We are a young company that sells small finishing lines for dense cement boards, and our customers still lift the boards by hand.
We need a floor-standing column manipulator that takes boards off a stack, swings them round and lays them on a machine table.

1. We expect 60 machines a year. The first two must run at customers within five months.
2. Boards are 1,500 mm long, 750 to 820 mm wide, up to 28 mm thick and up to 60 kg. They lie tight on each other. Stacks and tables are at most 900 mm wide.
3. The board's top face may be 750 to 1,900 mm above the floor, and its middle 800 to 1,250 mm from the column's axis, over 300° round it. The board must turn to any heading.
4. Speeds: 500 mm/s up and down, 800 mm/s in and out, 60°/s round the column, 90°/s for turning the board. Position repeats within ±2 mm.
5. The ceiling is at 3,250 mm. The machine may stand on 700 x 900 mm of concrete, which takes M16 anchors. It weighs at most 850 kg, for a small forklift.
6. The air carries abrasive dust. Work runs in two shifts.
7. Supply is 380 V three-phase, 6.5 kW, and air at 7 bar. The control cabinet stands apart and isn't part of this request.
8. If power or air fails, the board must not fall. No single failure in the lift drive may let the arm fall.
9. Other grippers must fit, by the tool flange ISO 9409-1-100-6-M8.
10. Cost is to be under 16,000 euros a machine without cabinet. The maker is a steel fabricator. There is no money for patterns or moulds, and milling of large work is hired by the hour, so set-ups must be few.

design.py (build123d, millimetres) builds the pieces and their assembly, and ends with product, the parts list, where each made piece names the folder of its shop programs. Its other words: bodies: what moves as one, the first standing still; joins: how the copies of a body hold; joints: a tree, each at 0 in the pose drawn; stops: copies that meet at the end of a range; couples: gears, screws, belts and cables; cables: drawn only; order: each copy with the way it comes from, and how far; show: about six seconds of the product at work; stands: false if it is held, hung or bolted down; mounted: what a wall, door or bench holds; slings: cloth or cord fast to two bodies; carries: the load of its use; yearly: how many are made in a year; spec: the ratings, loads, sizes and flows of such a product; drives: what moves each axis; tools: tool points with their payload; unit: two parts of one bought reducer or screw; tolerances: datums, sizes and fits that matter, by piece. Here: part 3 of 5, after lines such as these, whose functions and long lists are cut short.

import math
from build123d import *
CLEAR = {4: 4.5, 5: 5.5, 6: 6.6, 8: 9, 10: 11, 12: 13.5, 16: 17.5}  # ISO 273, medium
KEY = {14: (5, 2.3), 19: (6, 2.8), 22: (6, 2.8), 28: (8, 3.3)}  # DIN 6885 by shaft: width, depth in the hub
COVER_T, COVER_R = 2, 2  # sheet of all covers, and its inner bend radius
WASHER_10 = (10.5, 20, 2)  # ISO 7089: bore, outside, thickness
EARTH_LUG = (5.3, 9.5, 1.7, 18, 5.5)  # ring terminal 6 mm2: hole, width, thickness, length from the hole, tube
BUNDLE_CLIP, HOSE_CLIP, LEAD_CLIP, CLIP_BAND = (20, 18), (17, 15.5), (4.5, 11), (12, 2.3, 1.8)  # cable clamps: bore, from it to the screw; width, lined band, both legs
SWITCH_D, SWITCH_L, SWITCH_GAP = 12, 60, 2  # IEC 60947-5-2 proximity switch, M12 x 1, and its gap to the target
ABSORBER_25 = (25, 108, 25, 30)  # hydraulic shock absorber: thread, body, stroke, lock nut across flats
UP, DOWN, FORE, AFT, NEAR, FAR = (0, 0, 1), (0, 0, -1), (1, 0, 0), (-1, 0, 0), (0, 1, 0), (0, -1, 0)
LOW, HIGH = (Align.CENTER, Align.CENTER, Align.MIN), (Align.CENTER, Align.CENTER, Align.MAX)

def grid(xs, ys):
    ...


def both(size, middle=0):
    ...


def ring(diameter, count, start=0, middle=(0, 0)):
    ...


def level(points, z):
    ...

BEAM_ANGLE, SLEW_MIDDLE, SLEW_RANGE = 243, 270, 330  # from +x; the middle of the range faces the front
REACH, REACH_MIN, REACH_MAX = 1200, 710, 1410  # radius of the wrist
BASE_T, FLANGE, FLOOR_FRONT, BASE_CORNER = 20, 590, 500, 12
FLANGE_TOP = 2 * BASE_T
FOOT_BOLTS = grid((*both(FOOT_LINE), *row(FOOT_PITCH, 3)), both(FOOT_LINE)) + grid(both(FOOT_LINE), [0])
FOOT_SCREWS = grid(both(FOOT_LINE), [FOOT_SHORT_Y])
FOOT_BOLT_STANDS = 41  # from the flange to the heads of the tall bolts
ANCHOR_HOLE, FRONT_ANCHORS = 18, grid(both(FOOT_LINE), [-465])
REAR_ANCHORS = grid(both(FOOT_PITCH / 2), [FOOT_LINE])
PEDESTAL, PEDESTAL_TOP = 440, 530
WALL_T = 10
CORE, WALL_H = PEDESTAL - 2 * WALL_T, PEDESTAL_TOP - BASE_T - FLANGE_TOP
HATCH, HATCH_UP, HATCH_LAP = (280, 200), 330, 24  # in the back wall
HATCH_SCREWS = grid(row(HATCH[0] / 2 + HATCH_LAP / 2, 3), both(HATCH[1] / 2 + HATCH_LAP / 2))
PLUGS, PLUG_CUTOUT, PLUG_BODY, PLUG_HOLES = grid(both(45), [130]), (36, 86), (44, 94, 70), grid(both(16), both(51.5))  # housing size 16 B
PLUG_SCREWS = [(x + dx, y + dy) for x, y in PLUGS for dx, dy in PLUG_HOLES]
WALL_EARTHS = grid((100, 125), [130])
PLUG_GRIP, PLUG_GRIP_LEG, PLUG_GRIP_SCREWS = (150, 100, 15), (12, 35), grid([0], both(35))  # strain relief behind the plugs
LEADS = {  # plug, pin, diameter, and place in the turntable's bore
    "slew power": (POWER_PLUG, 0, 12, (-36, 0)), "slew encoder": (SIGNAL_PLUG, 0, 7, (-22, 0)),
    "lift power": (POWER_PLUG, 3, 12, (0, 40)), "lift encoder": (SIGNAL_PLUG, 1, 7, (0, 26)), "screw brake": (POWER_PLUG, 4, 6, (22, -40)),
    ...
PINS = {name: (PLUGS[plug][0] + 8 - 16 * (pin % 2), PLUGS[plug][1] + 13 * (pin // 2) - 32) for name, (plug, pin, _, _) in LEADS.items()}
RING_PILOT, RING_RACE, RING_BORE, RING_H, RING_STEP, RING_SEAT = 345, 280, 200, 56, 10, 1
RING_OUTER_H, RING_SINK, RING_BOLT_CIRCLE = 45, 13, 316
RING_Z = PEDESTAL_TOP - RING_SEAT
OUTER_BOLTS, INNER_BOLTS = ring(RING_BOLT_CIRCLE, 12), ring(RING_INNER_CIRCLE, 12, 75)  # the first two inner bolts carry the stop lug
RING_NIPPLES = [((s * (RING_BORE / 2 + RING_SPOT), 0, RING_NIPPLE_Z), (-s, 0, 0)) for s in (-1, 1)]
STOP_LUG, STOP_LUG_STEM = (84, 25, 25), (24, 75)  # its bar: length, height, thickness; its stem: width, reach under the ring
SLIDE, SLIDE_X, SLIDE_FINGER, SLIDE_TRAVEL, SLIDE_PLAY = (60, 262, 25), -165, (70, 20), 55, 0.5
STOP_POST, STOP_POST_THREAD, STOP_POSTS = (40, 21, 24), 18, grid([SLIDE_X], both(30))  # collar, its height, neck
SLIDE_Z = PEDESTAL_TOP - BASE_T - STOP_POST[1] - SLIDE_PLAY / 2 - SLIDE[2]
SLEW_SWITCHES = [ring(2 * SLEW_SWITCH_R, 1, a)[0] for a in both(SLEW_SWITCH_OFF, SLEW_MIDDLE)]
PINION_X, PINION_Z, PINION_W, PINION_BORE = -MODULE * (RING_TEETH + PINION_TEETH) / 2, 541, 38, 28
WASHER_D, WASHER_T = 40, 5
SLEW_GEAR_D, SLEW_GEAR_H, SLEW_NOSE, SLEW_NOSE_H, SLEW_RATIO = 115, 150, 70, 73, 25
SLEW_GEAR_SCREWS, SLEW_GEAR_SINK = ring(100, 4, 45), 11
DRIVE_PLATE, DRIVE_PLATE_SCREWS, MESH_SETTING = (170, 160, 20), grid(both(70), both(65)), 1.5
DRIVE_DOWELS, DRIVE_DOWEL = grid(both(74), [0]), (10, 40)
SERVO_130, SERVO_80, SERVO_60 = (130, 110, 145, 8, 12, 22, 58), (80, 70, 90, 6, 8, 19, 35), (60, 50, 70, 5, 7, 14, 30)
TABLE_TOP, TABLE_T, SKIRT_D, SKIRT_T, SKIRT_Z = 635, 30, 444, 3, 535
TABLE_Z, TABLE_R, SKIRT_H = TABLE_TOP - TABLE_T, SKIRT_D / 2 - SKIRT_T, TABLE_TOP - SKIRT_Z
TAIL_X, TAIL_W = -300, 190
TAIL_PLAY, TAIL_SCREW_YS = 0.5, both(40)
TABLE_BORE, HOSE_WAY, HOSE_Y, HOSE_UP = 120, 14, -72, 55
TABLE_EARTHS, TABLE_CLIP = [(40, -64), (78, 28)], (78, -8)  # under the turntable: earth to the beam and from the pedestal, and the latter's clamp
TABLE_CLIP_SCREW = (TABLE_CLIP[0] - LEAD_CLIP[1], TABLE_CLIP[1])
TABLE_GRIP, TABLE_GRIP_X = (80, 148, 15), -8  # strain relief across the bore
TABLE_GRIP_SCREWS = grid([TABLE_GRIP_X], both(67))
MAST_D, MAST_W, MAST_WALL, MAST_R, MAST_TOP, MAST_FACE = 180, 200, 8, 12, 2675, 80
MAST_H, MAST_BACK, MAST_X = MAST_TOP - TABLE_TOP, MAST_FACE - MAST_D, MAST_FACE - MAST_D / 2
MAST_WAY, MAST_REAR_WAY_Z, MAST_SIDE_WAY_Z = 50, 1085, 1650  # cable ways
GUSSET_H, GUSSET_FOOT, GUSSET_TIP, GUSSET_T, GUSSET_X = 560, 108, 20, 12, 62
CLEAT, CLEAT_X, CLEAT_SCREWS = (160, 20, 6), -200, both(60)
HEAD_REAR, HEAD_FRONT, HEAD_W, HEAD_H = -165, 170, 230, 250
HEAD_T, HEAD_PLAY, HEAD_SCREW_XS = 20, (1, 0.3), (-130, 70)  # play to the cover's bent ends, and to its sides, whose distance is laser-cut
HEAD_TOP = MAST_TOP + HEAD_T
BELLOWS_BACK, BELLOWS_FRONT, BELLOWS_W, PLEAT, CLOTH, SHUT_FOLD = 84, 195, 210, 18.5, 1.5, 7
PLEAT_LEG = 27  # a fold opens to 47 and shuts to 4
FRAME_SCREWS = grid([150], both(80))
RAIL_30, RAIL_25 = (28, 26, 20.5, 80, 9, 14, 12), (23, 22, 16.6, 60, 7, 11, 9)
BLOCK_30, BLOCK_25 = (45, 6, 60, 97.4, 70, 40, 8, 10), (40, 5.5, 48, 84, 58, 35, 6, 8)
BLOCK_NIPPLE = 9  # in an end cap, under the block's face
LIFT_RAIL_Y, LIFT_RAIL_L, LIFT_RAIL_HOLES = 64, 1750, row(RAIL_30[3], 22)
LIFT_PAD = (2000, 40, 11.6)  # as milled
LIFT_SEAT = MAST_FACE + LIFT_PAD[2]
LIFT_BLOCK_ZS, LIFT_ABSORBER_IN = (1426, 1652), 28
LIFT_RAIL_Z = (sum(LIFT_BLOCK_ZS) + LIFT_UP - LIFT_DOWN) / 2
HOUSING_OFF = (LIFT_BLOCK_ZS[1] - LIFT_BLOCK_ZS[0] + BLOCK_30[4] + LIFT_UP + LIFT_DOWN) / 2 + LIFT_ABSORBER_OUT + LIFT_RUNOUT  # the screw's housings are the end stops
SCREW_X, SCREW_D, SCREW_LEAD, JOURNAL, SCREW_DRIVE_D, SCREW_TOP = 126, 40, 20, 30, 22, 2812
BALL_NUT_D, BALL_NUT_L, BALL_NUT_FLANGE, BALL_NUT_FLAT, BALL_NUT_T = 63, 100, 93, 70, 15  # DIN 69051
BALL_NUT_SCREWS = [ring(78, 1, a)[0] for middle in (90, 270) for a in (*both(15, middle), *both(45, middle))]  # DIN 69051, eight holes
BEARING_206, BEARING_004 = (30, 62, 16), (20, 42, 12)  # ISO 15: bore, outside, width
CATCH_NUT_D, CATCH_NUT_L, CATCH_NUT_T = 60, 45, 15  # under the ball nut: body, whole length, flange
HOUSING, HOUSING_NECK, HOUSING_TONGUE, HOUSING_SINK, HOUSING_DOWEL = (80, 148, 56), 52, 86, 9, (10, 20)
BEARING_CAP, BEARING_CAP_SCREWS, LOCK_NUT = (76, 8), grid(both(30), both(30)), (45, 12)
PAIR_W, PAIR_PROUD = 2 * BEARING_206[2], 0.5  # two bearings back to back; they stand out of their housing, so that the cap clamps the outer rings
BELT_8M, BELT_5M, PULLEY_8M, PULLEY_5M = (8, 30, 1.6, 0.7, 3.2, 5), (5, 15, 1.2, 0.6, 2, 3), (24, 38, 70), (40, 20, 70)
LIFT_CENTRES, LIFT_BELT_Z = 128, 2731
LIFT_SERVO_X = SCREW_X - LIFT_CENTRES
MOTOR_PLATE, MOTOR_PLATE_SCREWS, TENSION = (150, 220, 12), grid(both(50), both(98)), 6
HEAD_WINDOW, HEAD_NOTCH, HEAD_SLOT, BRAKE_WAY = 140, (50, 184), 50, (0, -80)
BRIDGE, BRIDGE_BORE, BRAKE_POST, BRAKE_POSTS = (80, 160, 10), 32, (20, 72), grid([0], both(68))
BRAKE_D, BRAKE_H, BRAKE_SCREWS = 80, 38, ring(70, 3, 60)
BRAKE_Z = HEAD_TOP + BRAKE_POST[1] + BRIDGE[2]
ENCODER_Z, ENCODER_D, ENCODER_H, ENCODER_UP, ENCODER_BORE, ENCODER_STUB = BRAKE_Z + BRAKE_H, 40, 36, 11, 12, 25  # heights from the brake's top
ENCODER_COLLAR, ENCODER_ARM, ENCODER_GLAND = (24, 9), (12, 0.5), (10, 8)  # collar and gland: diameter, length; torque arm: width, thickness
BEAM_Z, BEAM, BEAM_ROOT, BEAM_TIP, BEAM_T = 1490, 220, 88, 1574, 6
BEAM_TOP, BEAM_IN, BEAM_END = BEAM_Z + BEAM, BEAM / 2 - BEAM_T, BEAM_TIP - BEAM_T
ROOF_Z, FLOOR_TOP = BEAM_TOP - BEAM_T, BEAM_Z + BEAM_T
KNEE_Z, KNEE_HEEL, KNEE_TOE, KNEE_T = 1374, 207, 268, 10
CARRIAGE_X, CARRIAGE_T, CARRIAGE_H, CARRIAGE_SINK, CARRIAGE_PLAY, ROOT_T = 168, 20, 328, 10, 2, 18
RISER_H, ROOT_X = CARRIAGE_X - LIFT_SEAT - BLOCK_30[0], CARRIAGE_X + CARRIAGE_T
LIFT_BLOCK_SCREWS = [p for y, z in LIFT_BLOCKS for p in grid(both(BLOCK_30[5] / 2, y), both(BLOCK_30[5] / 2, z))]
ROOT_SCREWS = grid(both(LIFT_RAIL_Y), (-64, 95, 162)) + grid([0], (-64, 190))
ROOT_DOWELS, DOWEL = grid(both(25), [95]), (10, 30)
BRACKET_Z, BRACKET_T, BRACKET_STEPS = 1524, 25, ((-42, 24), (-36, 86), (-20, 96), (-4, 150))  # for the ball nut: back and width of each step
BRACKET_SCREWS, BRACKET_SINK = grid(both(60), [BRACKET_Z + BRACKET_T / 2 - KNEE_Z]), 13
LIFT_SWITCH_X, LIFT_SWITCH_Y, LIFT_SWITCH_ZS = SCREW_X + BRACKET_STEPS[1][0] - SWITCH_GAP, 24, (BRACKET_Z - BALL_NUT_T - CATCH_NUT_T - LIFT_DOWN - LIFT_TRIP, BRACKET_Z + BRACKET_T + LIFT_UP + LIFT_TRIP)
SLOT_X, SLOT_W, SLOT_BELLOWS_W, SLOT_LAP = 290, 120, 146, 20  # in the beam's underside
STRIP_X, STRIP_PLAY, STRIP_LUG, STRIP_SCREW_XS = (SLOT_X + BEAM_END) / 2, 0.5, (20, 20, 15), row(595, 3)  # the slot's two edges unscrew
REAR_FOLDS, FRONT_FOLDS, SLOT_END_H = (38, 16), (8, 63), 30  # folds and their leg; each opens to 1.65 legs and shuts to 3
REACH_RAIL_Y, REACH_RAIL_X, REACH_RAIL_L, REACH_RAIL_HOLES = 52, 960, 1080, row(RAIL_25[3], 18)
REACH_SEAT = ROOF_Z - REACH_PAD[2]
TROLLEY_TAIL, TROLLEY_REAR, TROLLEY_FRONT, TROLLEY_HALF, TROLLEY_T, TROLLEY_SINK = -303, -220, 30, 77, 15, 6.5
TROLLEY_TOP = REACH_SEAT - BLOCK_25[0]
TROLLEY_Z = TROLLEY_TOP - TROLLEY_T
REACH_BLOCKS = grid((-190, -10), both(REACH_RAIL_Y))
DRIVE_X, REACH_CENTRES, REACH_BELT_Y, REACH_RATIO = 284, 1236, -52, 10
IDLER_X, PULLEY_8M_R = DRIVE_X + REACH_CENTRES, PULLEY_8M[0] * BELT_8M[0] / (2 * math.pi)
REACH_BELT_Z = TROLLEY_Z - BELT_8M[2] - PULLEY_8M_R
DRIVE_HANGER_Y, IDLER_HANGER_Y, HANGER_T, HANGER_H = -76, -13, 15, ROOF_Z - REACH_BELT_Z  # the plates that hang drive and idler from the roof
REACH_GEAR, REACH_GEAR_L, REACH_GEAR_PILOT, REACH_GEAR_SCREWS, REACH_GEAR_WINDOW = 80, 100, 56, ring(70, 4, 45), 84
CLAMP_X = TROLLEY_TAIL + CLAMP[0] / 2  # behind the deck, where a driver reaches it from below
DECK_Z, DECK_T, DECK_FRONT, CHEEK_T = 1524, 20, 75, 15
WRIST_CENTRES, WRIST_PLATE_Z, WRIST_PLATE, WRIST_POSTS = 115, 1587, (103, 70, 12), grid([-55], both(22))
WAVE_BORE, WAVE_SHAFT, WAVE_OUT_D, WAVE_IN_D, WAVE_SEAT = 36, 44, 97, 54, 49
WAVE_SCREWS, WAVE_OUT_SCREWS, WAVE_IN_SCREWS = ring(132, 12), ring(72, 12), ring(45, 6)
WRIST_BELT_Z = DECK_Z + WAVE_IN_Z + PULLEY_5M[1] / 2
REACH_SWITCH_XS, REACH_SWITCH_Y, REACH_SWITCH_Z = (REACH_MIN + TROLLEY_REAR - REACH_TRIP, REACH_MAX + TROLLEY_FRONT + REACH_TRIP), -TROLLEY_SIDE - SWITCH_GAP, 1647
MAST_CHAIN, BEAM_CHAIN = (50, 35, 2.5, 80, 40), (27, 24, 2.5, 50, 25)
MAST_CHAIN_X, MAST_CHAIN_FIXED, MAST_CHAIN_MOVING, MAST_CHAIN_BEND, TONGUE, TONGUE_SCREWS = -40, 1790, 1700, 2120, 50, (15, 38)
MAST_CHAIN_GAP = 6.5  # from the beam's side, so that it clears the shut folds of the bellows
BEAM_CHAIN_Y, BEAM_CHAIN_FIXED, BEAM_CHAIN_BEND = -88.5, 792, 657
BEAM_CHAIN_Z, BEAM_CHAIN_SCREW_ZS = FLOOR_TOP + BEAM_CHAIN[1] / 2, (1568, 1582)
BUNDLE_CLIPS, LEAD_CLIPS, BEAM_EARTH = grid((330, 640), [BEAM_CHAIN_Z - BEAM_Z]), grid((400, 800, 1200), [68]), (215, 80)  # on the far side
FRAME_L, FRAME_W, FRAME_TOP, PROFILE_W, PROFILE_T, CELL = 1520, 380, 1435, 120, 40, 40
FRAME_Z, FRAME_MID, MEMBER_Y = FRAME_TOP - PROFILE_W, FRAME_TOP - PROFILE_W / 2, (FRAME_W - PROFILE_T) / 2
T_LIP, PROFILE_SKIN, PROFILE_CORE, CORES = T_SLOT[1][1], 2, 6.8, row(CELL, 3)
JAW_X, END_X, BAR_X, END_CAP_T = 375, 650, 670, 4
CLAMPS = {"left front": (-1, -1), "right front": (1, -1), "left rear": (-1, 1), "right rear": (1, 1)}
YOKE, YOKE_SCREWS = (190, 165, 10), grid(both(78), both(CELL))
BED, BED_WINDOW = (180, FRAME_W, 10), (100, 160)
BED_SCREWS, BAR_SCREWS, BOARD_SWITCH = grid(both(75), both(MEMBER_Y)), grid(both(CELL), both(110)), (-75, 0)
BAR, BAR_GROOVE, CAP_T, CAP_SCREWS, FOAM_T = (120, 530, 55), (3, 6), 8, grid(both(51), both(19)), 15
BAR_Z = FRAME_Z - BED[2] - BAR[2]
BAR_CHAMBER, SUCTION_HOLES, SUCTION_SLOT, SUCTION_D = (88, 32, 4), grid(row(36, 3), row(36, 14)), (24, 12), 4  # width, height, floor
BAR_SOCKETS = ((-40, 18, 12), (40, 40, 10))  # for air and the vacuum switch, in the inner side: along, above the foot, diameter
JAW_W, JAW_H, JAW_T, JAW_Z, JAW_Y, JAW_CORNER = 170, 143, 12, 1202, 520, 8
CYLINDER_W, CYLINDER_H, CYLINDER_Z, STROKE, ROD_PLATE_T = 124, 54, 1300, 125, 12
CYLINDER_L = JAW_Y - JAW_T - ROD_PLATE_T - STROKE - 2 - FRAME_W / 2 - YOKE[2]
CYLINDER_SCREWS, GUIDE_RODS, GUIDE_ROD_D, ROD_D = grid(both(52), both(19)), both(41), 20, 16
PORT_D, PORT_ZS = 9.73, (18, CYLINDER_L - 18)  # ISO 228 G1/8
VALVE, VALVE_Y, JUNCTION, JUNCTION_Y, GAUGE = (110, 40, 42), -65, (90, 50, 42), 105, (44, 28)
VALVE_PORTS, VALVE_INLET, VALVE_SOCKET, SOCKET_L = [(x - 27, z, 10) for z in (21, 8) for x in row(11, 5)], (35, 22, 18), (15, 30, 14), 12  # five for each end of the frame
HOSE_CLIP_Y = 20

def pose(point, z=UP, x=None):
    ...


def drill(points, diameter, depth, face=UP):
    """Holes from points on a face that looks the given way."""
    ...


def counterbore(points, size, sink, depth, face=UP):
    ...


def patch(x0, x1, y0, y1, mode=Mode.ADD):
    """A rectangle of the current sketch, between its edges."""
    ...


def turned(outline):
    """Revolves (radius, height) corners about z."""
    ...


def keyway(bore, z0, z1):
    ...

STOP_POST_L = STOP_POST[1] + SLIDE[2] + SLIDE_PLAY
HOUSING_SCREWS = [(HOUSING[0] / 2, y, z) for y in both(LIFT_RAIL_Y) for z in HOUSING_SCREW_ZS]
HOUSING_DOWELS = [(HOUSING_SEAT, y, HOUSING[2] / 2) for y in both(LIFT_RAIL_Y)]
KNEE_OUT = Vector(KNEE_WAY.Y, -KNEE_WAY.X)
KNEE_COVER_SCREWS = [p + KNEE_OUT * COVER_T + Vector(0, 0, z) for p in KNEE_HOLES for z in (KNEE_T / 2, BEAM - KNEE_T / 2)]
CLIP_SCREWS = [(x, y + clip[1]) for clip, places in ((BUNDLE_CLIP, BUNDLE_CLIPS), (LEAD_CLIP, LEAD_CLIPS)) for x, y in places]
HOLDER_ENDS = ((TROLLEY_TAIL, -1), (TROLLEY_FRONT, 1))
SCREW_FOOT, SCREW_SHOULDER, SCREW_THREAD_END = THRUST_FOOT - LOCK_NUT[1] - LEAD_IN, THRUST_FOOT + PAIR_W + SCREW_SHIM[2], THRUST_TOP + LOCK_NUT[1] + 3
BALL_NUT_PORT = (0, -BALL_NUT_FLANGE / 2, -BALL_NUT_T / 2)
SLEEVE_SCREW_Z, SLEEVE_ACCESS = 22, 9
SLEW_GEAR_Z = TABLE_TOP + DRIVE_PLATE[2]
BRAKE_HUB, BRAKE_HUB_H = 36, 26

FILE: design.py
def make_brake_rotor():
    bore, disc = SCREW_DRIVE_D / 2, BRAKE_D / 2 - 10
    with BuildPart() as rotor:
        turned([(bore, 0.3), (disc, 0.3), (disc, 8.7), (BRAKE_HUB / 2, 8.7), (BRAKE_HUB / 2, BRAKE_HUB_H), (bore, BRAKE_HUB_H)])
        keyway(SCREW_DRIVE_D, 0, BRAKE_HUB_H)
    return rotor.part


ENCODER_LEAD, ENCODER_SET_Z = (0, -ENCODER_D / 2 - ENCODER_GLAND[1], ENCODER_UP + ENCODER_H / 2), ENCODER_UP - 1 - ENCODER_COLLAR[1] / 2


def make_encoder_case():
    """Rides on its hollow shaft; a leaf under one of the brake's screws keeps it from turning."""
    (width, leaf), rim = ENCODER_ARM, ENCODER_D / 2
    with BuildPart() as case:
        with Locations((0, 0, ENCODER_UP)):
            Cylinder(rim, ENCODER_H, align=LOW)
        with BuildSketch(Plane.XZ):
            patch(-BRAKE_D / 2, -rim - 2, 0, leaf)
            patch(-rim - 2 - leaf, -rim - 2, 0, ENCODER_UP)
            patch(-rim - 2, -ENCODER_COLLAR[0] / 2 - 2, ENCODER_UP - leaf, ENCODER_UP)
        extrude(amount=width / 2, both=True)
        with Locations(pose(ENCODER_LEAD, FAR)):
            Cylinder(ENCODER_GLAND[0] / 2, ENCODER_GLAND[1] + 1, align=HIGH)
        drill([(*BRAKE_SCREWS[1], leaf)], CLEAR[4], leaf)
        drill([(0, 0, ENCODER_UP)], ENCODER_BORE + 6.1, ENCODER_H / 2, DOWN)
    return case.part


def make_encoder_shaft():
    bore, tube, collar, top = ENCODER_BORE / 2, ENCODER_BORE / 2 + 3, ENCODER_COLLAR[0] / 2, ENCODER_STUB + 2
    low, high = both(ENCODER_COLLAR[1] / 2, ENCODER_SET_Z)
    with BuildPart() as shaft:
        turned([(bore, low), (collar, low), (collar, high), (tube, high), (tube, top), (bore, top)])
        drill([(collar, 0, ENCODER_SET_Z)], 5, collar, FORE)
    return shaft.part


def pitch_radius(belt, pulley):
    return belt[0] * pulley[0] / (2 * math.pi)

def pulley_blank(belt, pulley):
    _, width, _, land, depth, tooth = belt
    teeth, overall, flange = pulley
    tip = pitch_radius(belt, pulley) - land - 0.02
    with BuildPart() as wheel:
        with BuildSketch():
            Circle(tip)
            with PolarLocations(tip, teeth):
                Polygon((0.5, 0.56 * tooth), (-depth - 0.2, 0.32 * tooth), (-depth - 0.2, -0.32 * tooth), (0.5, -0.56 * tooth), align=None, mode=Mode.SUBTRACT)
        extrude(amount=overall / 2, both=True)
        with Locations((0, 0, overall / 2 - 1), (0, 0, 1 - overall / 2)):
            Cylinder(flange / 2, 2)
    return wheel.part


def key_top(shaft):
    return shaft / 2 + KEY[shaft][1] - 0.2


def make_keyed_pulley(belt, pulley, bore):
    with BuildPart() as wheel:
        add(pulley_blank(belt, pulley))
        drill([(0, 0, pulley[1] / 2)], bore, pulley[1])
        keyway(bore, -pulley[1] / 2, pulley[1] / 2)
        drill([(pulley[2] / 2, 0, 0)], 5, pulley[2] / 2, FORE)
    return wheel.part


def make_idler_pulley():
    with BuildPart() as wheel:
        add(pulley_blank(BELT_8M, PULLEY_8M))
        drill([(0, 0, PULLEY_8M[1] / 2)], BEARING_004[1] - 6, PULLEY_8M[1])
        for s, face in ((1, UP), (-1, DOWN)):
            drill([(0, 0, s * PULLEY_8M[1] / 2)], BEARING_004[1] - 0.02, BEARING_004[2], face)
    return wheel.part


WAVE_PULLEY_RECESS = 4


def make_wave_pulley():
    with BuildPart() as wheel:
        add(pulley_blank(BELT_5M, PULLEY_5M))
        drill([(0, 0, PULLEY_5M[1] / 2)], WAVE_BORE, PULLEY_5M[1])
        drill([(0, 0, PULLEY_5M[1] / 2)], WAVE_IN_D, WAVE_PULLEY_RECESS)
        drill(level(WAVE_IN_SCREWS, PULLEY_5M[1] / 2), CLEAR[4], PULLEY_5M[1])
    return wheel.part


def loop_point(s, out, radius, centres):
    """The point s along a loop round two equal wheels, clockwise from the top of the first, and out from its pitch line."""
    s %= 2 * centres + 2 * math.pi * radius
    if s > centres + math.pi * radius:
        x, y = loop_point(s - centres - math.pi * radius, out, radius, centres)
        return centres - x, -y
    a = max(s - centres, 0) / radius
    return min(s, centres) + (radius + out) * math.sin(a), (radius + out) * math.cos(a)


def make_belt(belt, pulley, centres):
    pitch, width, back, land, depth, tooth = belt
    radius = pitch_radius(belt, pulley)
    corners = ((-tooth / 2, -land), (-tooth / 4, -land - depth), (tooth / 4, -land - depth), (tooth / 2, -land))
    teeth = Wire.make_polygon([loop_point(k * pitch + u, h, radius, centres) for k in range(pulley[0] + 2 * centres // pitch) for u, h in corners])
    with BuildSketch() as outside:
        with Locations((centres / 2, 0)):
            SlotCenterToCenter(centres, 2 * (radius + back))
    with BuildPart() as band:
        extrude(Pos(0, 0, -width / 2) * Face(outside.wire(), [teeth]), width, dir=UP, clean=False)
    return band.part


# ================================================================ bought bellows, chains, electrics and air
def make_column_bellows(length, folds):
    """Pleated on three sides, open toward the mast; its lowest folds lie shut under its weight, and so stand further out."""
    shut, opened = folds
    pitches = [SHUT_FOLD] * shut + [(length - 2 * CLOTH - shut * SHUT_FOLD) / opened] * opened
    creases = [(CLOTH, PLEAT)]
    for pitch in pitches:
        z = creases[-1][0]
        creases += [(z + pitch / 2, PLEAT - math.sqrt(PLEAT_LEG**2 - (pitch / 2) ** 2)), (z + pitch, PLEAT)]

    def horseshoe(inset, wall):
        x, y = BELLOWS_FRONT - inset, BELLOWS_W / 2 - inset
        return [(BELLOWS_BACK, -y), (x, -y), (x, y), (BELLOWS_BACK, y), (BELLOWS_BACK, y - wall), (x - wall, y - wall), (x - wall, wall - y), (BELLOWS_BACK, wall - y)]

    with BuildPart() as bellows:
        for z, inset in creases:
            with BuildSketch(Plane.XY.offset(z)):
                Polygon(*horseshoe(inset, CLOTH), align=None)
        loft(ruled=True, clean=False)
        for z in (0, length - CLOTH):
            with BuildSketch(Plane.XY.offset(z)):
                Polygon(*horseshoe(0, PLEAT + CLOTH), align=None)
            extrude(amount=CLOTH)
    return bellows.part


def make_slot_bellows(length, folds, lap):
    """Lies on the lips of the beam's slot, in which a tongue at each fold guides it."""
    count, leg = folds
    step = (length - lap - CLOTH) / (2 * count)
    rise = math.sqrt(leg**2 - step**2)
    under = [(0, 0), *((lap + k * step, rise * (k % 2)) for k in range(2 * count + 1)), (length, 0)]
    with BuildPart() as bellows:
        with BuildSketch(Plane.XZ):
            Polygon(*under, *[(x, z + CLOTH) for x, z in under[::-1]], align=None)
            for x in (lap, length):  # end plates
                patch(x - CLOTH, x, 0, min(rise + CLOTH, SLOT_END_H))
        extrude(amount=SLOT_BELLOWS_W / 2, both=True)
        with Locations(*[(lap + 2 * k * step, 0, CLOTH) for k in range(1, count)]):
            Box(CLOTH, SLOT_W - 2, BEAM_T, align=HIGH)
    return bellows.part


def chain_links(size, fixed, moving):
    """A cable chain bent about z: its legs run along -x, the fixed one at -y."""
    width, height, wall, radius, pitch = size
    run = moving + math.pi * radius + fixed
    count = round(run / pitch)

    def link(s):
        a = min(max(s - moving, 0) / radius, math.pi)
        return Pos(radius * math.sin(a) + min(s - moving, 0) - max(s - moving - math.pi * radius, 0), radius * math.cos(a)) * Rot(0, 0, -math.degrees(a))

    def band(half):
        with BuildSketch() as strip:
            Circle(radius + half)
            Circle(radius - half, mode=Mode.SUBTRACT)
            patch(-2 * radius, 0, -2 * radius, 2 * radius, Mode.SUBTRACT)
            patch(-moving, 0, radius - half, radius + half)
            patch(-fixed, 0, -radius - half, half - radius)
        return strip.sketch

    with BuildPart() as chain:
        extrude(band(height / 2), width, dir=UP)
        extrude(Pos(0, 0, wall) * band(height / 2 - wall), width - 2 * wall, dir=UP, mode=Mode.SUBTRACT)
        with Locations(*[link(run * k / count) * Pos(0, 0, width / 2) for k in range(1, count)]):  # gaps between the cross bars
            Box(pitch / 2, height + 2, width - 2 * wall, mode=Mode.SUBTRACT)
        with Locations(*[link(run * k / count) for k in range(1, count)]):  # pivots
            Cylinder(height / 6, 2, mode=Mode.SUBTRACT)
    return chain.part


def make_mast_chain():
    width, height, wall, radius, _ = MAST_CHAIN
    legs = ((MAST_CHAIN_BEND - MAST_CHAIN_FIXED, -radius, (BEAM - MAST_W) / 2 + MAST_CHAIN_GAP), (MAST_CHAIN_BEND - MAST_CHAIN_MOVING, radius, MAST_CHAIN_GAP))
    with BuildPart() as chain:
        add(chain_links(MAST_CHAIN, legs[0][0], legs[1][0]))
        for leg, y, packing in legs:  # end brackets
            with Locations((-leg - TONGUE / 2, y, width - wall)):
                Box(TONGUE, height, wall, align=LOW)
            with Locations(*[(-leg - s, y, width) for s in TONGUE_SCREWS]):
                Cylinder(CLEAR[6] / 2 + wall, packing, align=LOW)
            drill([(-leg - s, y, width - wall) for s in TONGUE_SCREWS], CLEAR[6], wall + packing, DOWN)
    return chain.part


BEAM_CHAIN_SIDE, BEAM_CHAIN_MID_Z = BEAM_CHAIN_Y - BEAM_CHAIN[0] / 2, BEAM_CHAIN_Z + BEAM_CHAIN[3]
BEAM_CHAIN_LEG, BEAM_CHAIN_PACKING = BEAM_CHAIN_FIXED - BEAM_CHAIN_BEND, BEAM_IN + BEAM_CHAIN_SIDE


def make_beam_chain():
    width, height, wall, radius, _ = BEAM_CHAIN
    end, inner = REACH + TROLLEY_REAR - BEAM_CHAIN_BEND, radius - height / 2
    with BuildPart() as chain:
        add(chain_links(BEAM_CHAIN, BEAM_CHAIN_LEG, end - TONGUE))
        with BuildSketch():  # end bracket at the trolley
            patch(-end, TONGUE - end, inner, inner + wall)
            patch(-end, wall - end, 0, inner)
        extrude(amount=width)
        drill([(wall - end, z - BEAM_CHAIN_MID_Z, -TROLLEY_HALF - CHEEK_T / 2 - BEAM_CHAIN_SIDE) for z in BEAM_CHAIN_SCREW_ZS], CLEAR[5], wall, FORE)
        with Locations((TONGUE / 2 - BEAM_CHAIN_LEG, -radius, -BEAM_CHAIN_PACKING)):  # end bracket at the beam
            Box(TONGUE, height, BEAM_CHAIN_PACKING + wall, align=LOW)
        drill([(s - BEAM_CHAIN_LEG, -radius, -BEAM_CHAIN_PACKING) for s in TONGUE_SCREWS], 4, BEAM_CHAIN_PACKING + wall, DOWN)
    return chain.part


def make_grommet(length, height, wall):
    """A rubber bush for a round or long hole: flange, neck, the lip that snaps behind the wall, and the bore."""
    flange, lip = 2, -wall - 1.5
    with BuildPart() as bush:
        for grow, z0, z1, mode in ((6, 0, flange, Mode.ADD), (0, -wall, 0, Mode.ADD), (1.5, lip, -wall, Mode.ADD), (-3, lip, flange, Mode.SUBTRACT)):
            with BuildSketch(Plane.XY.offset(z0)):
                SlotOverall(length + grow, height + grow) if length > height else Circle((height + grow) / 2)
            extrude(amount=z1 - z0, mode=mode)
    return bush.part


def make_switch():
    with BuildPart() as switch:
        turned([(0, 0), (5, 0), (5, 1), (SWITCH_D / 2, 1), (SWITCH_D / 2, SWITCH_L - 12), (5, SWITCH_L - 12), (5, SWITCH_L - 5), (3, SWITCH_L), (0, SWITCH_L)])
    return switch.part


PLUG_FLANGE, PLUG_FLANGE_L, PLUG_INSERT, PLUG_GLAND = 4, 113, 24, 20


def make_plug():
    with BuildPart() as plug:
        Box(*PLUG_BODY, align=LOW)
        chamfer(plug.edges().group_by(Axis.Z)[-1].filter_by(Axis.X), 20)
        Box(PLUG_BODY[0], PLUG_FLANGE_L, PLUG_FLANGE, align=LOW)
        Box(PLUG_CUTOUT[0] - 3, PLUG_CUTOUT[1] - 3, PLUG_INSERT, align=HIGH)
        with BuildSketch(Plane.XY.offset(PLUG_BODY[2])):
            RegularPolygon(16, 6, major_radius=False)
        extrude(amount=PLUG_GLAND)
        drill(level(PLUG_HOLES, PLUG_FLANGE), CLEAR[4], PLUG_FLANGE)
    return plug.part


def make_plug_grip():
    """Stands on two legs behind the plugs; z points into the pedestal."""
    leg, height = PLUG_GRIP_LEG
    with BuildPart() as grip:
        with BuildSketch(Plane.XY.offset(height)):
            RectangleRounded(*PLUG_GRIP[:2], 8)
        extrude(amount=PLUG_GRIP[2])
        with Locations(*level(PLUG_GRIP_SCREWS, 0)):
            Cylinder(leg / 2, height, align=LOW)
        drill(level(PLUG_GRIP_SCREWS, 0), 5, 12, DOWN)
        for name, (x, y) in PINS.items():
            drill([(-x, y - PLUGS[0][1], height + PLUG_GRIP[2])], LEADS[name][2], PLUG_GRIP[2])
    return grip.part


def make_table_grip():
    with BuildPart() as grip:
        with BuildSketch():
            with Locations((TABLE_GRIP_X, 0)):
                RectangleRounded(*TABLE_GRIP[:2], 12)
        extrude(amount=TABLE_GRIP[2])
        drill(level(TABLE_GRIP_SCREWS, TABLE_GRIP[2]), CLEAR[5], TABLE_GRIP[2])
        for _, _, diameter, place in LEADS.values():
            if place:
                drill([(*place, TABLE_GRIP[2])], diameter, TABLE_GRIP[2])
    return grip.part


def make_earth_lug():
    hole, width, thickness, length, tube = EARTH_LUG
    with BuildPart() as lug:
        with BuildSketch():
            with Locations((width / 2, 0)):
                SlotCenterToCenter(width, width)
            Circle(hole / 2, mode=Mode.SUBTRACT)
        extrude(amount=thickness)
        with Locations(pose((length, 0, tube / 2 + 0.1), FORE)):
            Cylinder(tube / 2, length - width, align=HIGH)
    return lug.part


def make_clip(size):
    (bore, screw), (width, band, legs) = size, CLIP_BAND
    with BuildPart() as clip:
        with BuildSketch(Plane.XZ):
            patch(-1, screw + width / 2, 0, legs)
            with Locations((0, bore / 2 + band)):
                Circle(bore / 2 + band - 0.1)
                Circle(bore / 2, mode=Mode.SUBTRACT)
        extrude(amount=width / 2, both=True)
        drill([(screw, 0, legs)], CLEAR[5], legs)
    return clip.part


def make_cylinder_body():
    with BuildPart() as body:
        with BuildSketch():
            RectangleRounded(CYLINDER_W, CYLINDER_H, 3)
            with Locations(*grid(both(22), both(CYLINDER_H / 2))):  # grooves for the reed switches
                Rectangle(5, 9, mode=Mode.SUBTRACT)
        extrude(amount=CYLINDER_L)
        drill([(x, 0, CYLINDER_L) for x in GUIDE_RODS], GUIDE_ROD_D + 0.1, CYLINDER_L)
        drill([(0, 0, CYLINDER_L)], ROD_D + 0.1, CYLINDER_L - 2)
        drill(level(CYLINDER_SCREWS, 0), 8, 16, DOWN)
        drill([(0, CYLINDER_H / 2, z) for z in PORT_ZS], PORT_D, 8, NEAR)
    return body.part


ROD_PLATE_Z = CYLINDER_L + STROKE + 2


def make_cylinder_rods():
    with BuildPart() as rods:
        with BuildSketch(Plane.XY.offset(ROD_PLATE_Z)):
            RectangleRounded(CYLINDER_W - 2, CYLINDER_H - 2, 3)
        extrude(amount=ROD_PLATE_T)
        with Locations(*[(x, 0, ROD_PLATE_Z) for x in GUIDE_RODS]):
            Cylinder(GUIDE_ROD_D / 2, ROD_PLATE_Z, align=HIGH)
        with Locations((0, 0, ROD_PLATE_Z)):
            Cylinder(ROD_D / 2, CYLINDER_L - 1, align=HIGH)
        drill(level(CYLINDER_SCREWS, ROD_PLATE_Z + ROD_PLATE_T), 8, ROD_PLATE_T)
    return rods.part


ELBOW_OUT, ELBOW_UP = 24, 14


def make_elbow():
    with BuildPart() as elbow:
        turned([(0, -7), (PORT_D / 2, -7), (PORT_D / 2, 0), (7, 0), (7, 22), (4, 22), (4, 30), (0, 30)])
        with Locations(pose((0, 0, ELBOW_UP), FORE)):
            Cylinder(6, ELBOW_OUT, align=LOW)
    return elbow.part


def make_check_elbow():
    """Its taller stem holds the pilot check valve."""
    with BuildPart() as elbow:
        add(make_elbow())
        Cylinder(7, 42, align=LOW)
    return elbow.part


def make_box(size, sockets):
    """The housing of a valve block or sensor junction, with two sunk screws along it."""
    with BuildPart() as box:
        Box(*size, align=LOW)
        chamfer(box.edges().group_by(Axis.Z)[-1], 4)
        counterbore([(x, 0, size[2]) for x in both(size[0] / 2 - 12)], 5, size[2] - 10, size[2])
        for x, z, diameter in sockets:
            with Locations(pose((x, size[1] / 2, z), NEAR)):
                Cylinder(diameter / 2, SOCKET_L, align=LOW)
    return box.part


def make_valve_block():
    diameter, thickness = GAUGE
    with BuildPart() as block:
        add(make_box(VALVE, [*VALVE_PORTS, VALVE_INLET, VALVE_SOCKET]))
        with Locations(pose((VALVE[0] / 2, 0, diameter / 2 + 1), FORE)):  # the pressure gauge on its stem
            Cylinder(6, diameter / 2, align=LOW)
        with Locations(pose((VALVE[0] / 2 + 12 + diameter / 2, 0, diameter / 2 + 1), NEAR)):
            Cylinder(diameter / 2, thickness)
    return block.part


BAR_CAP_SCREWS = {s: [(x, s * BAR[1] / 2, BAR[2] / 2 + z) for x, z in CAP_SCREWS] for s in (-1, 1)}


def make_vacuum_bar():
    # its ejector and the check valve behind each suction hole are left out
    width, length, height = BAR
    with BuildPart() as bar:
        with BuildSketch(Plane.XZ):
            patch(-width / 2, width / 2, 0, height)
            patch(*both(BAR_CHAMBER[0] / 2), BAR_CHAMBER[2], BAR_CHAMBER[2] + BAR_CHAMBER[1], Mode.SUBTRACT)
            with Locations(*grid(both((width - BAR_GROOVE[0]) / 2), [(height + BAR_GROOVE[0]) / 2])):
                Rectangle(*BAR_GROOVE, mode=Mode.SUBTRACT)
        extrude(amount=length / 2, both=True)
        drill(level(SUCTION_HOLES, 0), SUCTION_D, BAR_CHAMBER[2], DOWN)
        drill(level(BAR_SCREWS, height), 8, 14)
        for s, screws in BAR_CAP_SCREWS.items():
            drill(screws, 5, 12, (0, s, 0))
        for y, z, diameter in BAR_SOCKETS:
            with Locations(pose((-width / 2, y, z), AFT)):
                Cylinder(diameter / 2, SOCKET_L, align=LOW)
    return bar.part


def make_vacuum_cap():
    with BuildPart() as cap:
        with BuildSketch():
            RectangleRounded(BAR[0], BAR[2], 3)
        extrude(amount=CAP_T)
        chamfer(cap.edges().group_by(Axis.Z)[-1], 1)
        drill(level(CAP_SCREWS, CAP_T), CLEAR[5], CAP_T)
    return cap.part


def make_vacuum_foam():
    with BuildPart() as foam:
        with BuildSketch():
            Rectangle(BAR[0], BAR[1] + 2 * CAP_T)
            with Locations(*SUCTION_HOLES):
                SlotOverall(*SUCTION_SLOT, mode=Mode.SUBTRACT)
        extrude(amount=FOAM_T)
    return foam.part


def make_end_cap():
    with BuildPart() as cap:
        with BuildSketch():
            RectangleRounded(PROFILE_T, PROFILE_W, 2)
        extrude(amount=END_CAP_T)
        with Locations(*grid([0], both(CELL))):
            Cylinder(PROFILE_CORE / 2 + 0.04, 12, align=HIGH)
    return cap.part


# ================================================================ where the links and their main pieces stand
BASE, ARM = Location(), Rot(0, 0, BEAM_ANGLE)
TROLLEY = ARM * Pos(REACH, 0, 0)
HAND = Pos(TROLLEY.position)
QUARTERS = [Rot(0, 0, a) for a in (180, 270, 0, 90)]


def on(frame, points, face=UP, x=None):
    return [frame * pose(p, face, x) for p in points]


def each_on(frames, points, face=UP, x=None):
    return [place for frame in frames for place in on(frame, points, face, x)]


def upright(frame, x, y, z):
    """For a plate that stands along the link's x, with its underside at y."""
    return frame * pose((x, y, z), FAR, FORE)


def across(frame, x, y, z):
    """For a plate that stands across the link's x."""
    return frame * pose((x, y, z), FORE, NEAR)


def outward(x, side, y, z):
    """For a plate on the gripper's front (-1) or rear (1) that faces away from the frame."""
    return HAND * pose((x, side * y, z), (0, side, 0), (-side, 0, 0))


WALLS = [upright(turn, 0, -CORE / 2, FLANGE_TOP) for turn in QUARTERS]  # the first is at the back
HATCH_AT = WALLS[0] * Pos(0, HATCH_UP, WALL_T)
RING_AT, DRIVE_PLATE_AT, SLEW_GEAR_AT = Pos(0, 0, RING_Z), ARM * Pos(PINION_X, 0, TABLE_TOP), ARM * Pos(PINION_X, 0, SLEW_GEAR_Z)
SLEW_SERVO_AT = SLEW_GEAR_AT * pose((0, 0, SLEW_GEAR_H), DOWN, FORE)
STOP_LUG_AT = ARM * RING_AT * pose((0, INNER_BOLTS[0][1] - STOP_LUG[2] / 2, RING_STEP), NEAR, UP)
SLIDE_AT, POSTS = Pos(SLIDE_X, 0, SLIDE_Z), on(BASE, level(STOP_POSTS, PEDESTAL_TOP - BASE_T), DOWN)
POST_WASHERS, PLUG_GRIP_AT = each_on(POSTS, [(0, 0, STOP_POST_L)]), WALLS[0] * pose((0, PLUGS[0][1], 0), DOWN, AFT)
PINION_WASHER = ARM * pose((PINION_X, 0, PINION_Z), DOWN)
LIFT_RAILS = on(ARM, [(LIFT_SEAT, y, LIFT_RAIL_Z) for y in both(LIFT_RAIL_Y)], FORE, UP)
REACH_RAILS = on(ARM, [(REACH_RAIL_X, y, REACH_SEAT) for y in both(REACH_RAIL_Y)], DOWN, FORE)
SCREW_AT, LIFT_SERVO_AT = ARM * Pos(SCREW_X, 0, 0), ARM * pose((LIFT_SERVO_X, 0, HEAD_TOP), UP, NEAR)
HOUSINGS = [SCREW_AT * pose((0, 0, LIFT_RAIL_Z + s * HOUSING_OFF), (0, 0, s), FORE) for s in (-1, 1)]
PAIR_FACES = each_on(HOUSINGS[::-1], [(0, 0, HOUSING[2] + PAIR_PROUD)])  # upper, lower
THRUST_BEARINGS = each_on(PAIR_FACES, [(0, 0, -PAIR_W), (0, 0, -BEARING_206[2])])
ENCODER_AT = SCREW_AT * Pos(0, 0, ENCODER_Z)
LIFT_PULLEYS = (SCREW_AT * Pos(0, 0, LIFT_BELT_Z), LIFT_SERVO_AT * Pos(0, 0, LIFT_BELT_Z - HEAD_TOP))
CARRIAGE_AT, ROOT_AT, TIP_AT = across(ARM, CARRIAGE_X, 0, KNEE_Z), across(ARM, ROOT_X, 0, BEAM_Z), across(ARM, BEAM_END, 0, BEAM_Z + BEAM / 2)
LIFT_RUNNERS = [ARM * pose((LIFT_SEAT, y, z), FORE, end) for y in both(LIFT_RAIL_Y) for z, end in zip(LIFT_BLOCK_ZS, (DOWN, UP))]
RISERS = each_on(LIFT_RUNNERS, [(0, 0, BLOCK_30[0])], UP, FAR)
STRIPS = [ARM * pose((STRIP_X, 0, FLOOR_TOP), DOWN, toward) for toward in (FORE, AFT)]
KNEE_AT, CABLE_SIDE_AT = upright(ARM, 0, BEAM / 2, KNEE_Z), upright(ARM, 0, -BEAM_IN, BEAM_Z)
WALL_LUGS, BEAM_LUGS = on(WALLS[0], level(WALL_EARTHS, 0), DOWN, NEAR), on(CABLE_SIDE_AT, [(*BEAM_EARTH, BEAM_T)], UP, AFT)
TABLE_LUGS = [ARM * pose((*point, TABLE_Z), DOWN, toward) for point, toward in zip(TABLE_EARTHS, (NEAR, FAR))]
DRIVE_HANGER_AT, IDLER_HANGER_AT = upright(ARM, DRIVE_X, DRIVE_HANGER_Y, REACH_BELT_Z), upright(ARM, IDLER_X, IDLER_HANGER_Y, REACH_BELT_Z)
REACH_GEAR_AT, AXLE_AT = DRIVE_HANGER_AT * pose((0, 0, HANGER_T), DOWN, FORE), IDLER_HANGER_AT * Pos(0, 0, HANGER_T)
REACH_SERVO_AT = REACH_GEAR_AT * pose((0, 0, -REACH_GEAR_L), UP, AFT)
DRIVE_PULLEY, IDLER_PULLEY = (upright(ARM, x, REACH_BELT_Y, REACH_BELT_Z) for x in (DRIVE_X, IDLER_X))
IDLER_BEARINGS = [IDLER_PULLEY * Pos(0, 0, z) for z in (-PULLEY_8M[1] / 2, PULLEY_8M[1] / 2 - BEARING_004[2])]
REACH_RUNNERS = [TROLLEY * pose((x, y, REACH_SEAT), DOWN, AFT if x < -WRIST_CENTRES else FORE) for x, y in REACH_BLOCKS]
HOLDERS = [TROLLEY * pose((end, 0, TROLLEY_TOP), UP, (s, 0, 0)) for end, s in HOLDER_ENDS]
TABS = [across(TROLLEY, x, 0, DECK_Z) for x in (TROLLEY_REAR - COVER_T, DECK_FRONT)]
WAVE_AT, WRIST_SERVO_AT = TROLLEY * pose((0, 0, DECK_Z), DOWN, FORE), TROLLEY * pose((-WRIST_CENTRES, 0, WRIST_PLATE_Z + WRIST_PLATE[2]), DOWN, AFT)
WAVE_PULLEY, WRIST_PULLEY = TROLLEY * Pos(0, 0, WRIST_BELT_Z), TROLLEY * pose((-WRIST_CENTRES, 0, WRIST_BELT_Z), DOWN, AFT)
CLAMP_AT = TROLLEY * pose((CLAMP_X, REACH_BELT_Y, TROLLEY_Z), DOWN, FORE)
SIDE_PLATES = [outward(x, side, FRAME_W / 2, FRAME_MID) for side in (-1, 1) for x in both(END_X)]
YOKES, CYLINDERS, JAWS = ([outward(end * JAW_X, side, y, z) for end, side in CLAMPS.values()] for y, z in ((FRAME_W / 2, FRAME_MID), (FRAME_W / 2 + YOKE[2], CYLINDER_Z), (JAW_Y - JAW_T, JAW_Z)))
LIPS = each_on(JAWS, [(0, 0, JAW_T / 2)], FAR, AFT)
BEDS, BARS = ([HAND * Rot(0, 0, a) * Pos(BAR_X, 0, z) for a in (180, 0)] for z in (FRAME_Z - BED[2], BAR_Z))
BAR_CAPS = [bar * pose((0, s * BAR[1] / 2, BAR[2] / 2), (0, s, 0), (-s, 0, 0)) for bar in BARS for s in (-1, 1)]
BOX_SEATS = [(END_X, y + s, FRAME_TOP) for y, size in ((VALVE_Y, VALVE), (JUNCTION_Y, JUNCTION)) for s in both(size[0] / 2 - 12)]
HOSE_CLIP_AT = HAND * pose((JAW_X, HOSE_CLIP_Y, FRAME_TOP), UP, NEAR)


def sunk(places, depth=T_LIP):
    return [place * Pos(0, 0, -depth) for place in places]


def set_screw_of(pulley, shaft):
    return on(pulley, [(key_top(shaft) + 10, 0, 0)], FORE)


def sleeve_screw(servo, face):
    return on(servo, [(0, face[5] / 2 + 5, SLEEVE_SCREW_Z)], NEAR)


def servo_screws(servo, face):
    return on(servo, level(ring(face[2], 4, 45), -face[4]), DOWN)


def block_nipples(runners, block):
    return each_on(runners, [(block[3] / 2, 0, block[0] - BLOCK_NIPPLE)], FORE)


def at_ports(z):
    return [cylinder * pose((0, CYLINDER_H / 2, z), NEAR, (end * side, 0, 0)) for cylinder, (end, side) in zip(CYLINDERS, CLAMPS.values())]


def on_jaws(frames, points=((0, 0, 0),), face=UP, x=FORE):
    return {f"{name} jaw": on(frame, points, face, x) for name, frame in zip(CLAMPS, frames)}


# The copies of each piece, by the body that carries them.
PLACES = {
    "Column bellows lower": {"column": [ARM * Pos(0, 0, TABLE_TOP + COVER_T)]},
    "Column bellows upper": {"column": [ARM * Pos(0, 0, BEAM_TOP + COVER_T)]},
    "Cable chain mast": {"column": [ARM * pose((MAST_CHAIN_X + MAST_CHAIN[3], -BEAM / 2 - MAST_CHAIN_GAP - MAST_CHAIN[0], MAST_CHAIN_BEND), NEAR, UP)]},
    "Cable chain beam": {"beam": [ARM * pose((BEAM_CHAIN_BEND, BEAM_CHAIN_SIDE, BEAM_CHAIN_MID_Z), NEAR, AFT)]},
    "Beam slot bellows rear": {"beam": [ARM * Pos(SLOT_X - SLOT_LAP, 0, FLOOR_TOP)]},
    "Beam slot bellows front": {"trolley": [ARM * pose((BEAM_END, 0, FLOOR_TOP), UP, AFT)]},
    "Reach belt": {"beam": [DRIVE_PULLEY]},
    "Floor plate": {"base": [Pos(0, 0, 0)]},
    "Pedestal flange": {"base": [Pos(0, 0, BASE_T)]},
    "Pedestal wall": {"base": WALLS[1:]},
    "Pedestal back": {"base": WALLS[:1]},
    "Pedestal top": {"base": [Pos(0, 0, PEDESTAL_TOP - BASE_T)]},
    "Hatch cover": {"base": [HATCH_AT]},
    "Hatch screw": {"base": on(HATCH_AT, level(HATCH_SCREWS, COVER_T))},
    "Power plug": {"base": on(WALLS[0], level(PLUGS[:1], WALL_T), UP, FORE)},
    "Signal plug": {"base": on(WALLS[0], level(PLUGS[1:], WALL_T), UP, FORE)},
    "Plug screw": {"base": on(WALLS[0], level(PLUG_SCREWS, WALL_T + PLUG_FLANGE))},
    "Plug cable grip": {"base": [PLUG_GRIP_AT]},
    "Plug grip screw": {"base": on(PLUG_GRIP_AT, level(PLUG_GRIP_SCREWS, -WALL_T), DOWN)},
    "Earth lug": {
        "base": WALL_LUGS,
        "column": TABLE_LUGS,
        "beam": BEAM_LUGS,
    },
    "Earth screw": {
        "base": each_on(WALL_LUGS, [(0, 0, EARTH_LUG[2])]),
        "column": each_on(TABLE_LUGS, [(0, 0, EARTH_LUG[2])]),
        "beam": each_on(BEAM_LUGS, [(0, 0, EARTH_LUG[2])]),
    },
    "Slew switch": {"base": on(BASE, level(SLEW_SWITCHES, SKIRT_Z - COVER_T - SWITCH_GAP), DOWN)},
    "Switch nut": {
        "base": on(BASE, level(SLEW_SWITCHES, PEDESTAL_TOP - BASE_T), DOWN),
        "column": on(ARM, [(MAST_FACE, LIFT_SWITCH_Y, z) for z in LIFT_SWITCH_ZS], FORE, UP),
        "beam": on(ARM, [(x, -BEAM / 2, REACH_SWITCH_Z) for x in REACH_SWITCH_XS], FAR),
        "hand": on(BEDS[1], [(*BOARD_SWITCH, BED[2])]),
    },

    "Foot bolt": {"base": on(BASE, level(FOOT_BOLTS, FLANGE_TOP + FOOT_BOLT_STANDS))},
    "Foot nut": {"base": on(BASE, level(FOOT_BOLTS, FLANGE_TOP))},
    "Foot screw": {"base": on(BASE, level(FOOT_SCREWS, FLANGE_TOP))},
    "Anchor": {"base": on(BASE, level(FRONT_ANCHORS, BASE_T) + level(REAR_ANCHORS, FLANGE_TOP))},
    "Slewing ring outer": {"base": [RING_AT]},
    "Outer ring screw": {"base": on(RING_AT, level(OUTER_BOLTS, RING_OUTER_H - RING_SINK))},
    "Stop post": {"base": POSTS},
    "Post screw": {"base": each_on(POST_WASHERS, [(0, 0, WASHER_T)])},
    "Stop slide": {"stop slide": [SLIDE_AT]},
    "Buffer": {"stop slide": [SLIDE_AT * pose((0, s * SLIDE[1] / 2, SLIDE[2] / 2), (0, s, 0)) for s in (-1, 1)]},
    "Slewing ring inner": {"column": [ARM * RING_AT]},
    "Inner ring screw": {"column": on(ARM * RING_AT, level(INNER_BOLTS[2:], RING_STEP), DOWN)},
    "Stop lug": {"column": [STOP_LUG_AT]},
    "Lug bolt": {"column": on(ARM * RING_AT, level(INNER_BOLTS[:2], RING_STEP - STOP_LUG[1]), DOWN)},
    "Grease nipple": {
        "column": [ARM * RING_AT * pose(*place) for place in RING_NIPPLES],
        "beam": block_nipples(LIFT_RUNNERS, BLOCK_30),
        "trolley": block_nipples(REACH_RUNNERS, BLOCK_25),
    },
    "Turntable": {"column": [ARM * Pos(0, 0, TABLE_Z)]},
    "Turntable hub": {"column": [ARM * pose((0, 0, TABLE_Z), DOWN, FORE)]},
    "Skirt": {"column": [ARM * Pos(0, 0, SKIRT_Z)]},
    "Tail skirt": {"column": [ARM * Pos(TAIL_X, 0, SKIRT_Z)]},
    "Tail floor": {"column": [ARM * Pos(0, 0, SKIRT_Z - COVER_T)]},
    "Tail screw": {"column": on(ARM, [(TAIL_X, y, TABLE_Z + TABLE_T / 2) for y in TAIL_SCREW_YS], AFT)},
    "Lead clip": {
        "column": on(ARM, [(*TABLE_CLIP, TABLE_Z)], DOWN, AFT),
        "beam": on(CABLE_SIDE_AT, level(LEAD_CLIPS, BEAM_T), UP, NEAR),
    },
    "Clip screw": {
        "column": on(ARM, [(*TABLE_CLIP_SCREW, TABLE_Z - CLIP_BAND[2])], DOWN),
        "beam": on(CABLE_SIDE_AT, level(CLIP_SCREWS, BEAM_T + CLIP_BAND[2])),
    },
    "Table cable grip": {"column": [ARM * Pos(0, 0, TABLE_Z - TABLE_GRIP[2])]},
    "Table grip screw": {"column": on(ARM, level(TABLE_GRIP_SCREWS, TABLE_Z - TABLE_GRIP[2]), DOWN)},
    "Mast": {"column": [ARM * Pos(0, 0, TABLE_TOP)]},
    "Gusset": {"column": [across(ARM * Rot(0, 0, a), x - GUSSET_T / 2, MAST_W / 2, TABLE_TOP) for a in (0, 180) for x in both(GUSSET_X)]},
    "Lift pad": {"column": sunk(LIFT_RAILS, LIFT_PAD[2])},
    "Head plate": {"column": [ARM * Pos(0, 0, MAST_TOP)]},
    "Cover cleat": {"column": [ARM * pose((CLEAT_X, s * (TAIL_W / 2 - COVER_T - CLEAT[2]), TABLE_TOP + CLEAT[1] / 2), (0, s, 0), FORE) for s in (-1, 1)]},
    "Rear cover": {"column": [upright(ARM, 0, TAIL_W / 2, TABLE_TOP)]},
    "Rear cover side": {"column": [upright(ARM, 0, y, TABLE_TOP) for y in (COVER_T - TAIL_W / 2, TAIL_W / 2)]},
    "Rear cover screw": {"column": [ARM * pose((CLEAT_X + x, s * TAIL_W / 2, TABLE_TOP + CLEAT[1] / 2), (0, s, 0)) for s in (-1, 1) for x in CLEAT_SCREWS]},
    "Mast grommet": {"column": on(ARM, [(MAST_BACK, 0, MAST_REAR_WAY_Z)], AFT) + on(ARM, [(MAST_CHAIN_X, -MAST_W / 2, MAST_SIDE_WAY_Z)], FAR)},
    "Hose grommet": {"column": on(ARM, [(TAIL_X, HOSE_Y, TABLE_TOP + HOSE_UP)], AFT)},
    "Brake grommet": {"column": on(ARM * Pos(LIFT_SERVO_X, 0, HEAD_TOP), [(*BRAKE_WAY, MOTOR_PLATE[2])])},
    "Head cover": {"column": [upright(ARM, 0, HEAD_W / 2 - COVER_T, MAST_TOP)]},
    "Head cover side": {"column": [upright(ARM, 0, y, MAST_TOP) for y in (COVER_T - HEAD_W / 2, HEAD_W / 2)]},
    "Head cover screw": {"column": [ARM * pose((x, s * HEAD_W / 2, MAST_TOP + HEAD_T / 2), (0, s, 0)) for s in (-1, 1) for x in HEAD_SCREW_XS]},
    "Bellows frame": {"column": [ARM * Pos(0, 0, z) for z in (TABLE_TOP, MAST_TOP - COVER_T)]},
    "Frame screw": {"column": on(ARM, level(FRAME_SCREWS, TABLE_TOP + COVER_T)) + on(ARM, level(FRAME_SCREWS, MAST_TOP - COVER_T), DOWN)},
    "Slew reducer case": {"column": [SLEW_GEAR_AT]},
    "Slew reducer screw": {"column": on(DRIVE_PLATE_AT, level(SLEW_GEAR_SCREWS, SLEW_GEAR_SINK), DOWN)},
    "Slew drive plate": {"column": [DRIVE_PLATE_AT]},
    "Drive plate washer": {"column": on(SLEW_GEAR_AT, level(DRIVE_PLATE_SCREWS, 0))},
    "Drive plate screw": {"column": on(SLEW_GEAR_AT, level(DRIVE_PLATE_SCREWS, WASHER_10[2]))},
    "Drive plate dowel": {"column": on(SLEW_GEAR_AT, level(DRIVE_DOWELS, -DRIVE_DOWEL[1]))},
    "Slew reducer output": {"pinion": [SLEW_GEAR_AT]},
    "Pinion": {"pinion": [ARM * Pos(PINION_X, 0, PINION_Z)]},
    "End washer": {
        "pinion": [PINION_WASHER],
        "beam": on(IDLER_HANGER_AT, [(0, 0, 0)], DOWN),
        "base": POST_WASHERS,
    },
    "Pinion screw": {"pinion": on(PINION_WASHER, [(0, 0, WASHER_T)])},
    "Slew reducer input": {"slew rotor": [SLEW_SERVO_AT]},
    "Sleeve screw": {
        "slew rotor": sleeve_screw(SLEW_SERVO_AT, SERVO_130),
        "reach rotor": sleeve_screw(REACH_SERVO_AT, SERVO_80),
        "lift screw": on(ENCODER_AT, [(ENCODER_BORE / 2 + 5, 0, ENCODER_SET_Z)], FORE),
    },
    "Slew servo shaft": {"slew rotor": [SLEW_SERVO_AT]},
    "Slew servo": {"column": [SLEW_SERVO_AT]},
    "Slew servo screw": {"column": servo_screws(SLEW_SERVO_AT, SERVO_130)},
    "Lift switch": {"column": on(ARM, [(LIFT_SWITCH_X, LIFT_SWITCH_Y, z) for z in LIFT_SWITCH_ZS], AFT)},
    "Lift rail": {"column": LIFT_RAILS},
    "Lift rail screw": {"column": each_on(LIFT_RAILS, [(x, 0, RAIL_30[1] - RAIL_30[6]) for x in LIFT_RAIL_HOLES])},
    "Screw housing": {"column": HOUSINGS},
    "Housing dowel": {"column": sunk(each_on(HOUSINGS, HOUSING_DOWELS, FORE), HOUSING_DOWEL[1] / 2)},
    "Housing screw": {"column": sunk(each_on(HOUSINGS, HOUSING_SCREWS, FORE), HOUSING_SINK)},
    "Bearing cap": {"column": PAIR_FACES},
    "Bearing cap screw": {"column": each_on(PAIR_FACES, level(BEARING_CAP_SCREWS, BEARING_CAP[1]))},
    "Thrust bearing outer": {"column": THRUST_BEARINGS},
    "Thrust bearing inner": {"lift screw": THRUST_BEARINGS},
    "Ball screw": {"lift screw": [SCREW_AT]},
    "Screw shim": {"lift screw": on(SCREW_AT, [(0, 0, SCREW_SHOULDER)], DOWN)},
    "Lock nut": {"lift screw": PAIR_FACES},
    "Pulley": {
        "lift screw": LIFT_PULLEYS[:1],
        "lift rotor": LIFT_PULLEYS[1:],
        "reach pulley": [DRIVE_PULLEY],
    },
    "Pulley set screw": {
        "lift screw": set_screw_of(LIFT_PULLEYS[0], SCREW_DRIVE_D),
        "lift rotor": set_screw_of(LIFT_PULLEYS[1], SCREW_DRIVE_D),
        "reach pulley": set_screw_of(DRIVE_PULLEY, SCREW_DRIVE_D),
        "wrist rotor": set_screw_of(WRIST_PULLEY, SERVO_60[5]),
    },
    "Brake rotor": {"lift screw": [SCREW_AT * Pos(0, 0, BRAKE_Z)]},
    "Lift servo shaft": {"lift rotor": [LIFT_SERVO_AT]},
    "Lift servo": {"column": [LIFT_SERVO_AT]},
    "Lift servo screw": {"column": servo_screws(LIFT_SERVO_AT, SERVO_130)},
    "Lift motor plate": {"column": [ARM * Pos(LIFT_SERVO_X, 0, HEAD_TOP)]},
    "Motor plate screw": {"column": on(ARM * Pos(LIFT_SERVO_X, 0, HEAD_TOP), level(MOTOR_PLATE_SCREWS, MOTOR_PLATE[2]))},
    "Lift belt": {"column": [ARM * Pos(LIFT_SERVO_X, 0, LIFT_BELT_Z)]},
    "Brake post": {"column": on(SCREW_AT, level(BRAKE_POSTS, HEAD_TOP))},
    "Brake bridge": {"column": [SCREW_AT * Pos(0, 0, BRAKE_Z - BRIDGE[2])]},
    "Bridge screw": {"column": on(SCREW_AT, level(BRAKE_POSTS, BRAKE_Z))},
    "Brake": {"column": [SCREW_AT * Pos(0, 0, BRAKE_Z)]},
    "Brake screw": {"column": on(ENCODER_AT, [(*point, z) for point, z in zip(BRAKE_SCREWS, (0, ENCODER_ARM[1], 0))])},
    "Screw encoder": {"column": [ENCODER_AT]},
    "Screw encoder shaft": {"lift screw": [ENCODER_AT]},
    "Mast chain screw": {"column": on(ARM, [(MAST_CHAIN_X, -BEAM / 2 - MAST_CHAIN_GAP - MAST_CHAIN[2], MAST_CHAIN_FIXED - s) for s in TONGUE_SCREWS], FAR)},
    "Lift block": {"beam": LIFT_RUNNERS},
    "Carriage plate": {"beam": [CARRIAGE_AT]},
    "Riser": {"beam": RISERS},
    "Lift absorber": {"beam": each_on(RISERS, [(0, BLOCK_30[4] / 2 + ABSORBER_25[1] - LIFT_ABSORBER_IN, RISER_H / 2)], NEAR, FORE)},
    "Knee cheek": {"beam": [KNEE_AT * Pos(0, 0, z) for z in (0, BEAM - KNEE_T)]},
    "Knee cover": {"beam": [KNEE_AT]},
    "Knee cover screw": {"beam": on(KNEE_AT, KNEE_COVER_SCREWS, KNEE_OUT)},
    "Lift block screw": {"beam": on(CARRIAGE_AT, level(LIFT_BLOCK_SCREWS, CARRIAGE_T - CARRIAGE_SINK))},
    "Ball nut": {"beam": [SCREW_AT * Pos(0, 0, BRACKET_Z)]},
    "Catch nut": {"beam": [SCREW_AT * Pos(0, 0, BRACKET_Z - BALL_NUT_T)]},
    "Nut bracket": {"beam": [SCREW_AT * Pos(0, 0, BRACKET_Z)]},
    "Ball nut screw": {"beam": on(SCREW_AT, level(BALL_NUT_SCREWS, BRACKET_Z - BALL_NUT_T - CATCH_NUT_T), DOWN)},
    "Ball nut nipple": {"beam": on(SCREW_AT * Pos(0, 0, BRACKET_Z), [BALL_NUT_PORT], FAR, FORE)},
    "Bracket screw": {"beam": on(CARRIAGE_AT, level(BRACKET_SCREWS, CARRIAGE_T - BRACKET_SINK))},
    "Root dowel": {"beam": on(ROOT_AT, level(ROOT_DOWELS, -CARRIAGE_T + 2))},
    "Root plate": {"beam": [ROOT_AT]},
    "Root screw": {"beam": on(ROOT_AT, level(ROOT_SCREWS, ROOT_T))},
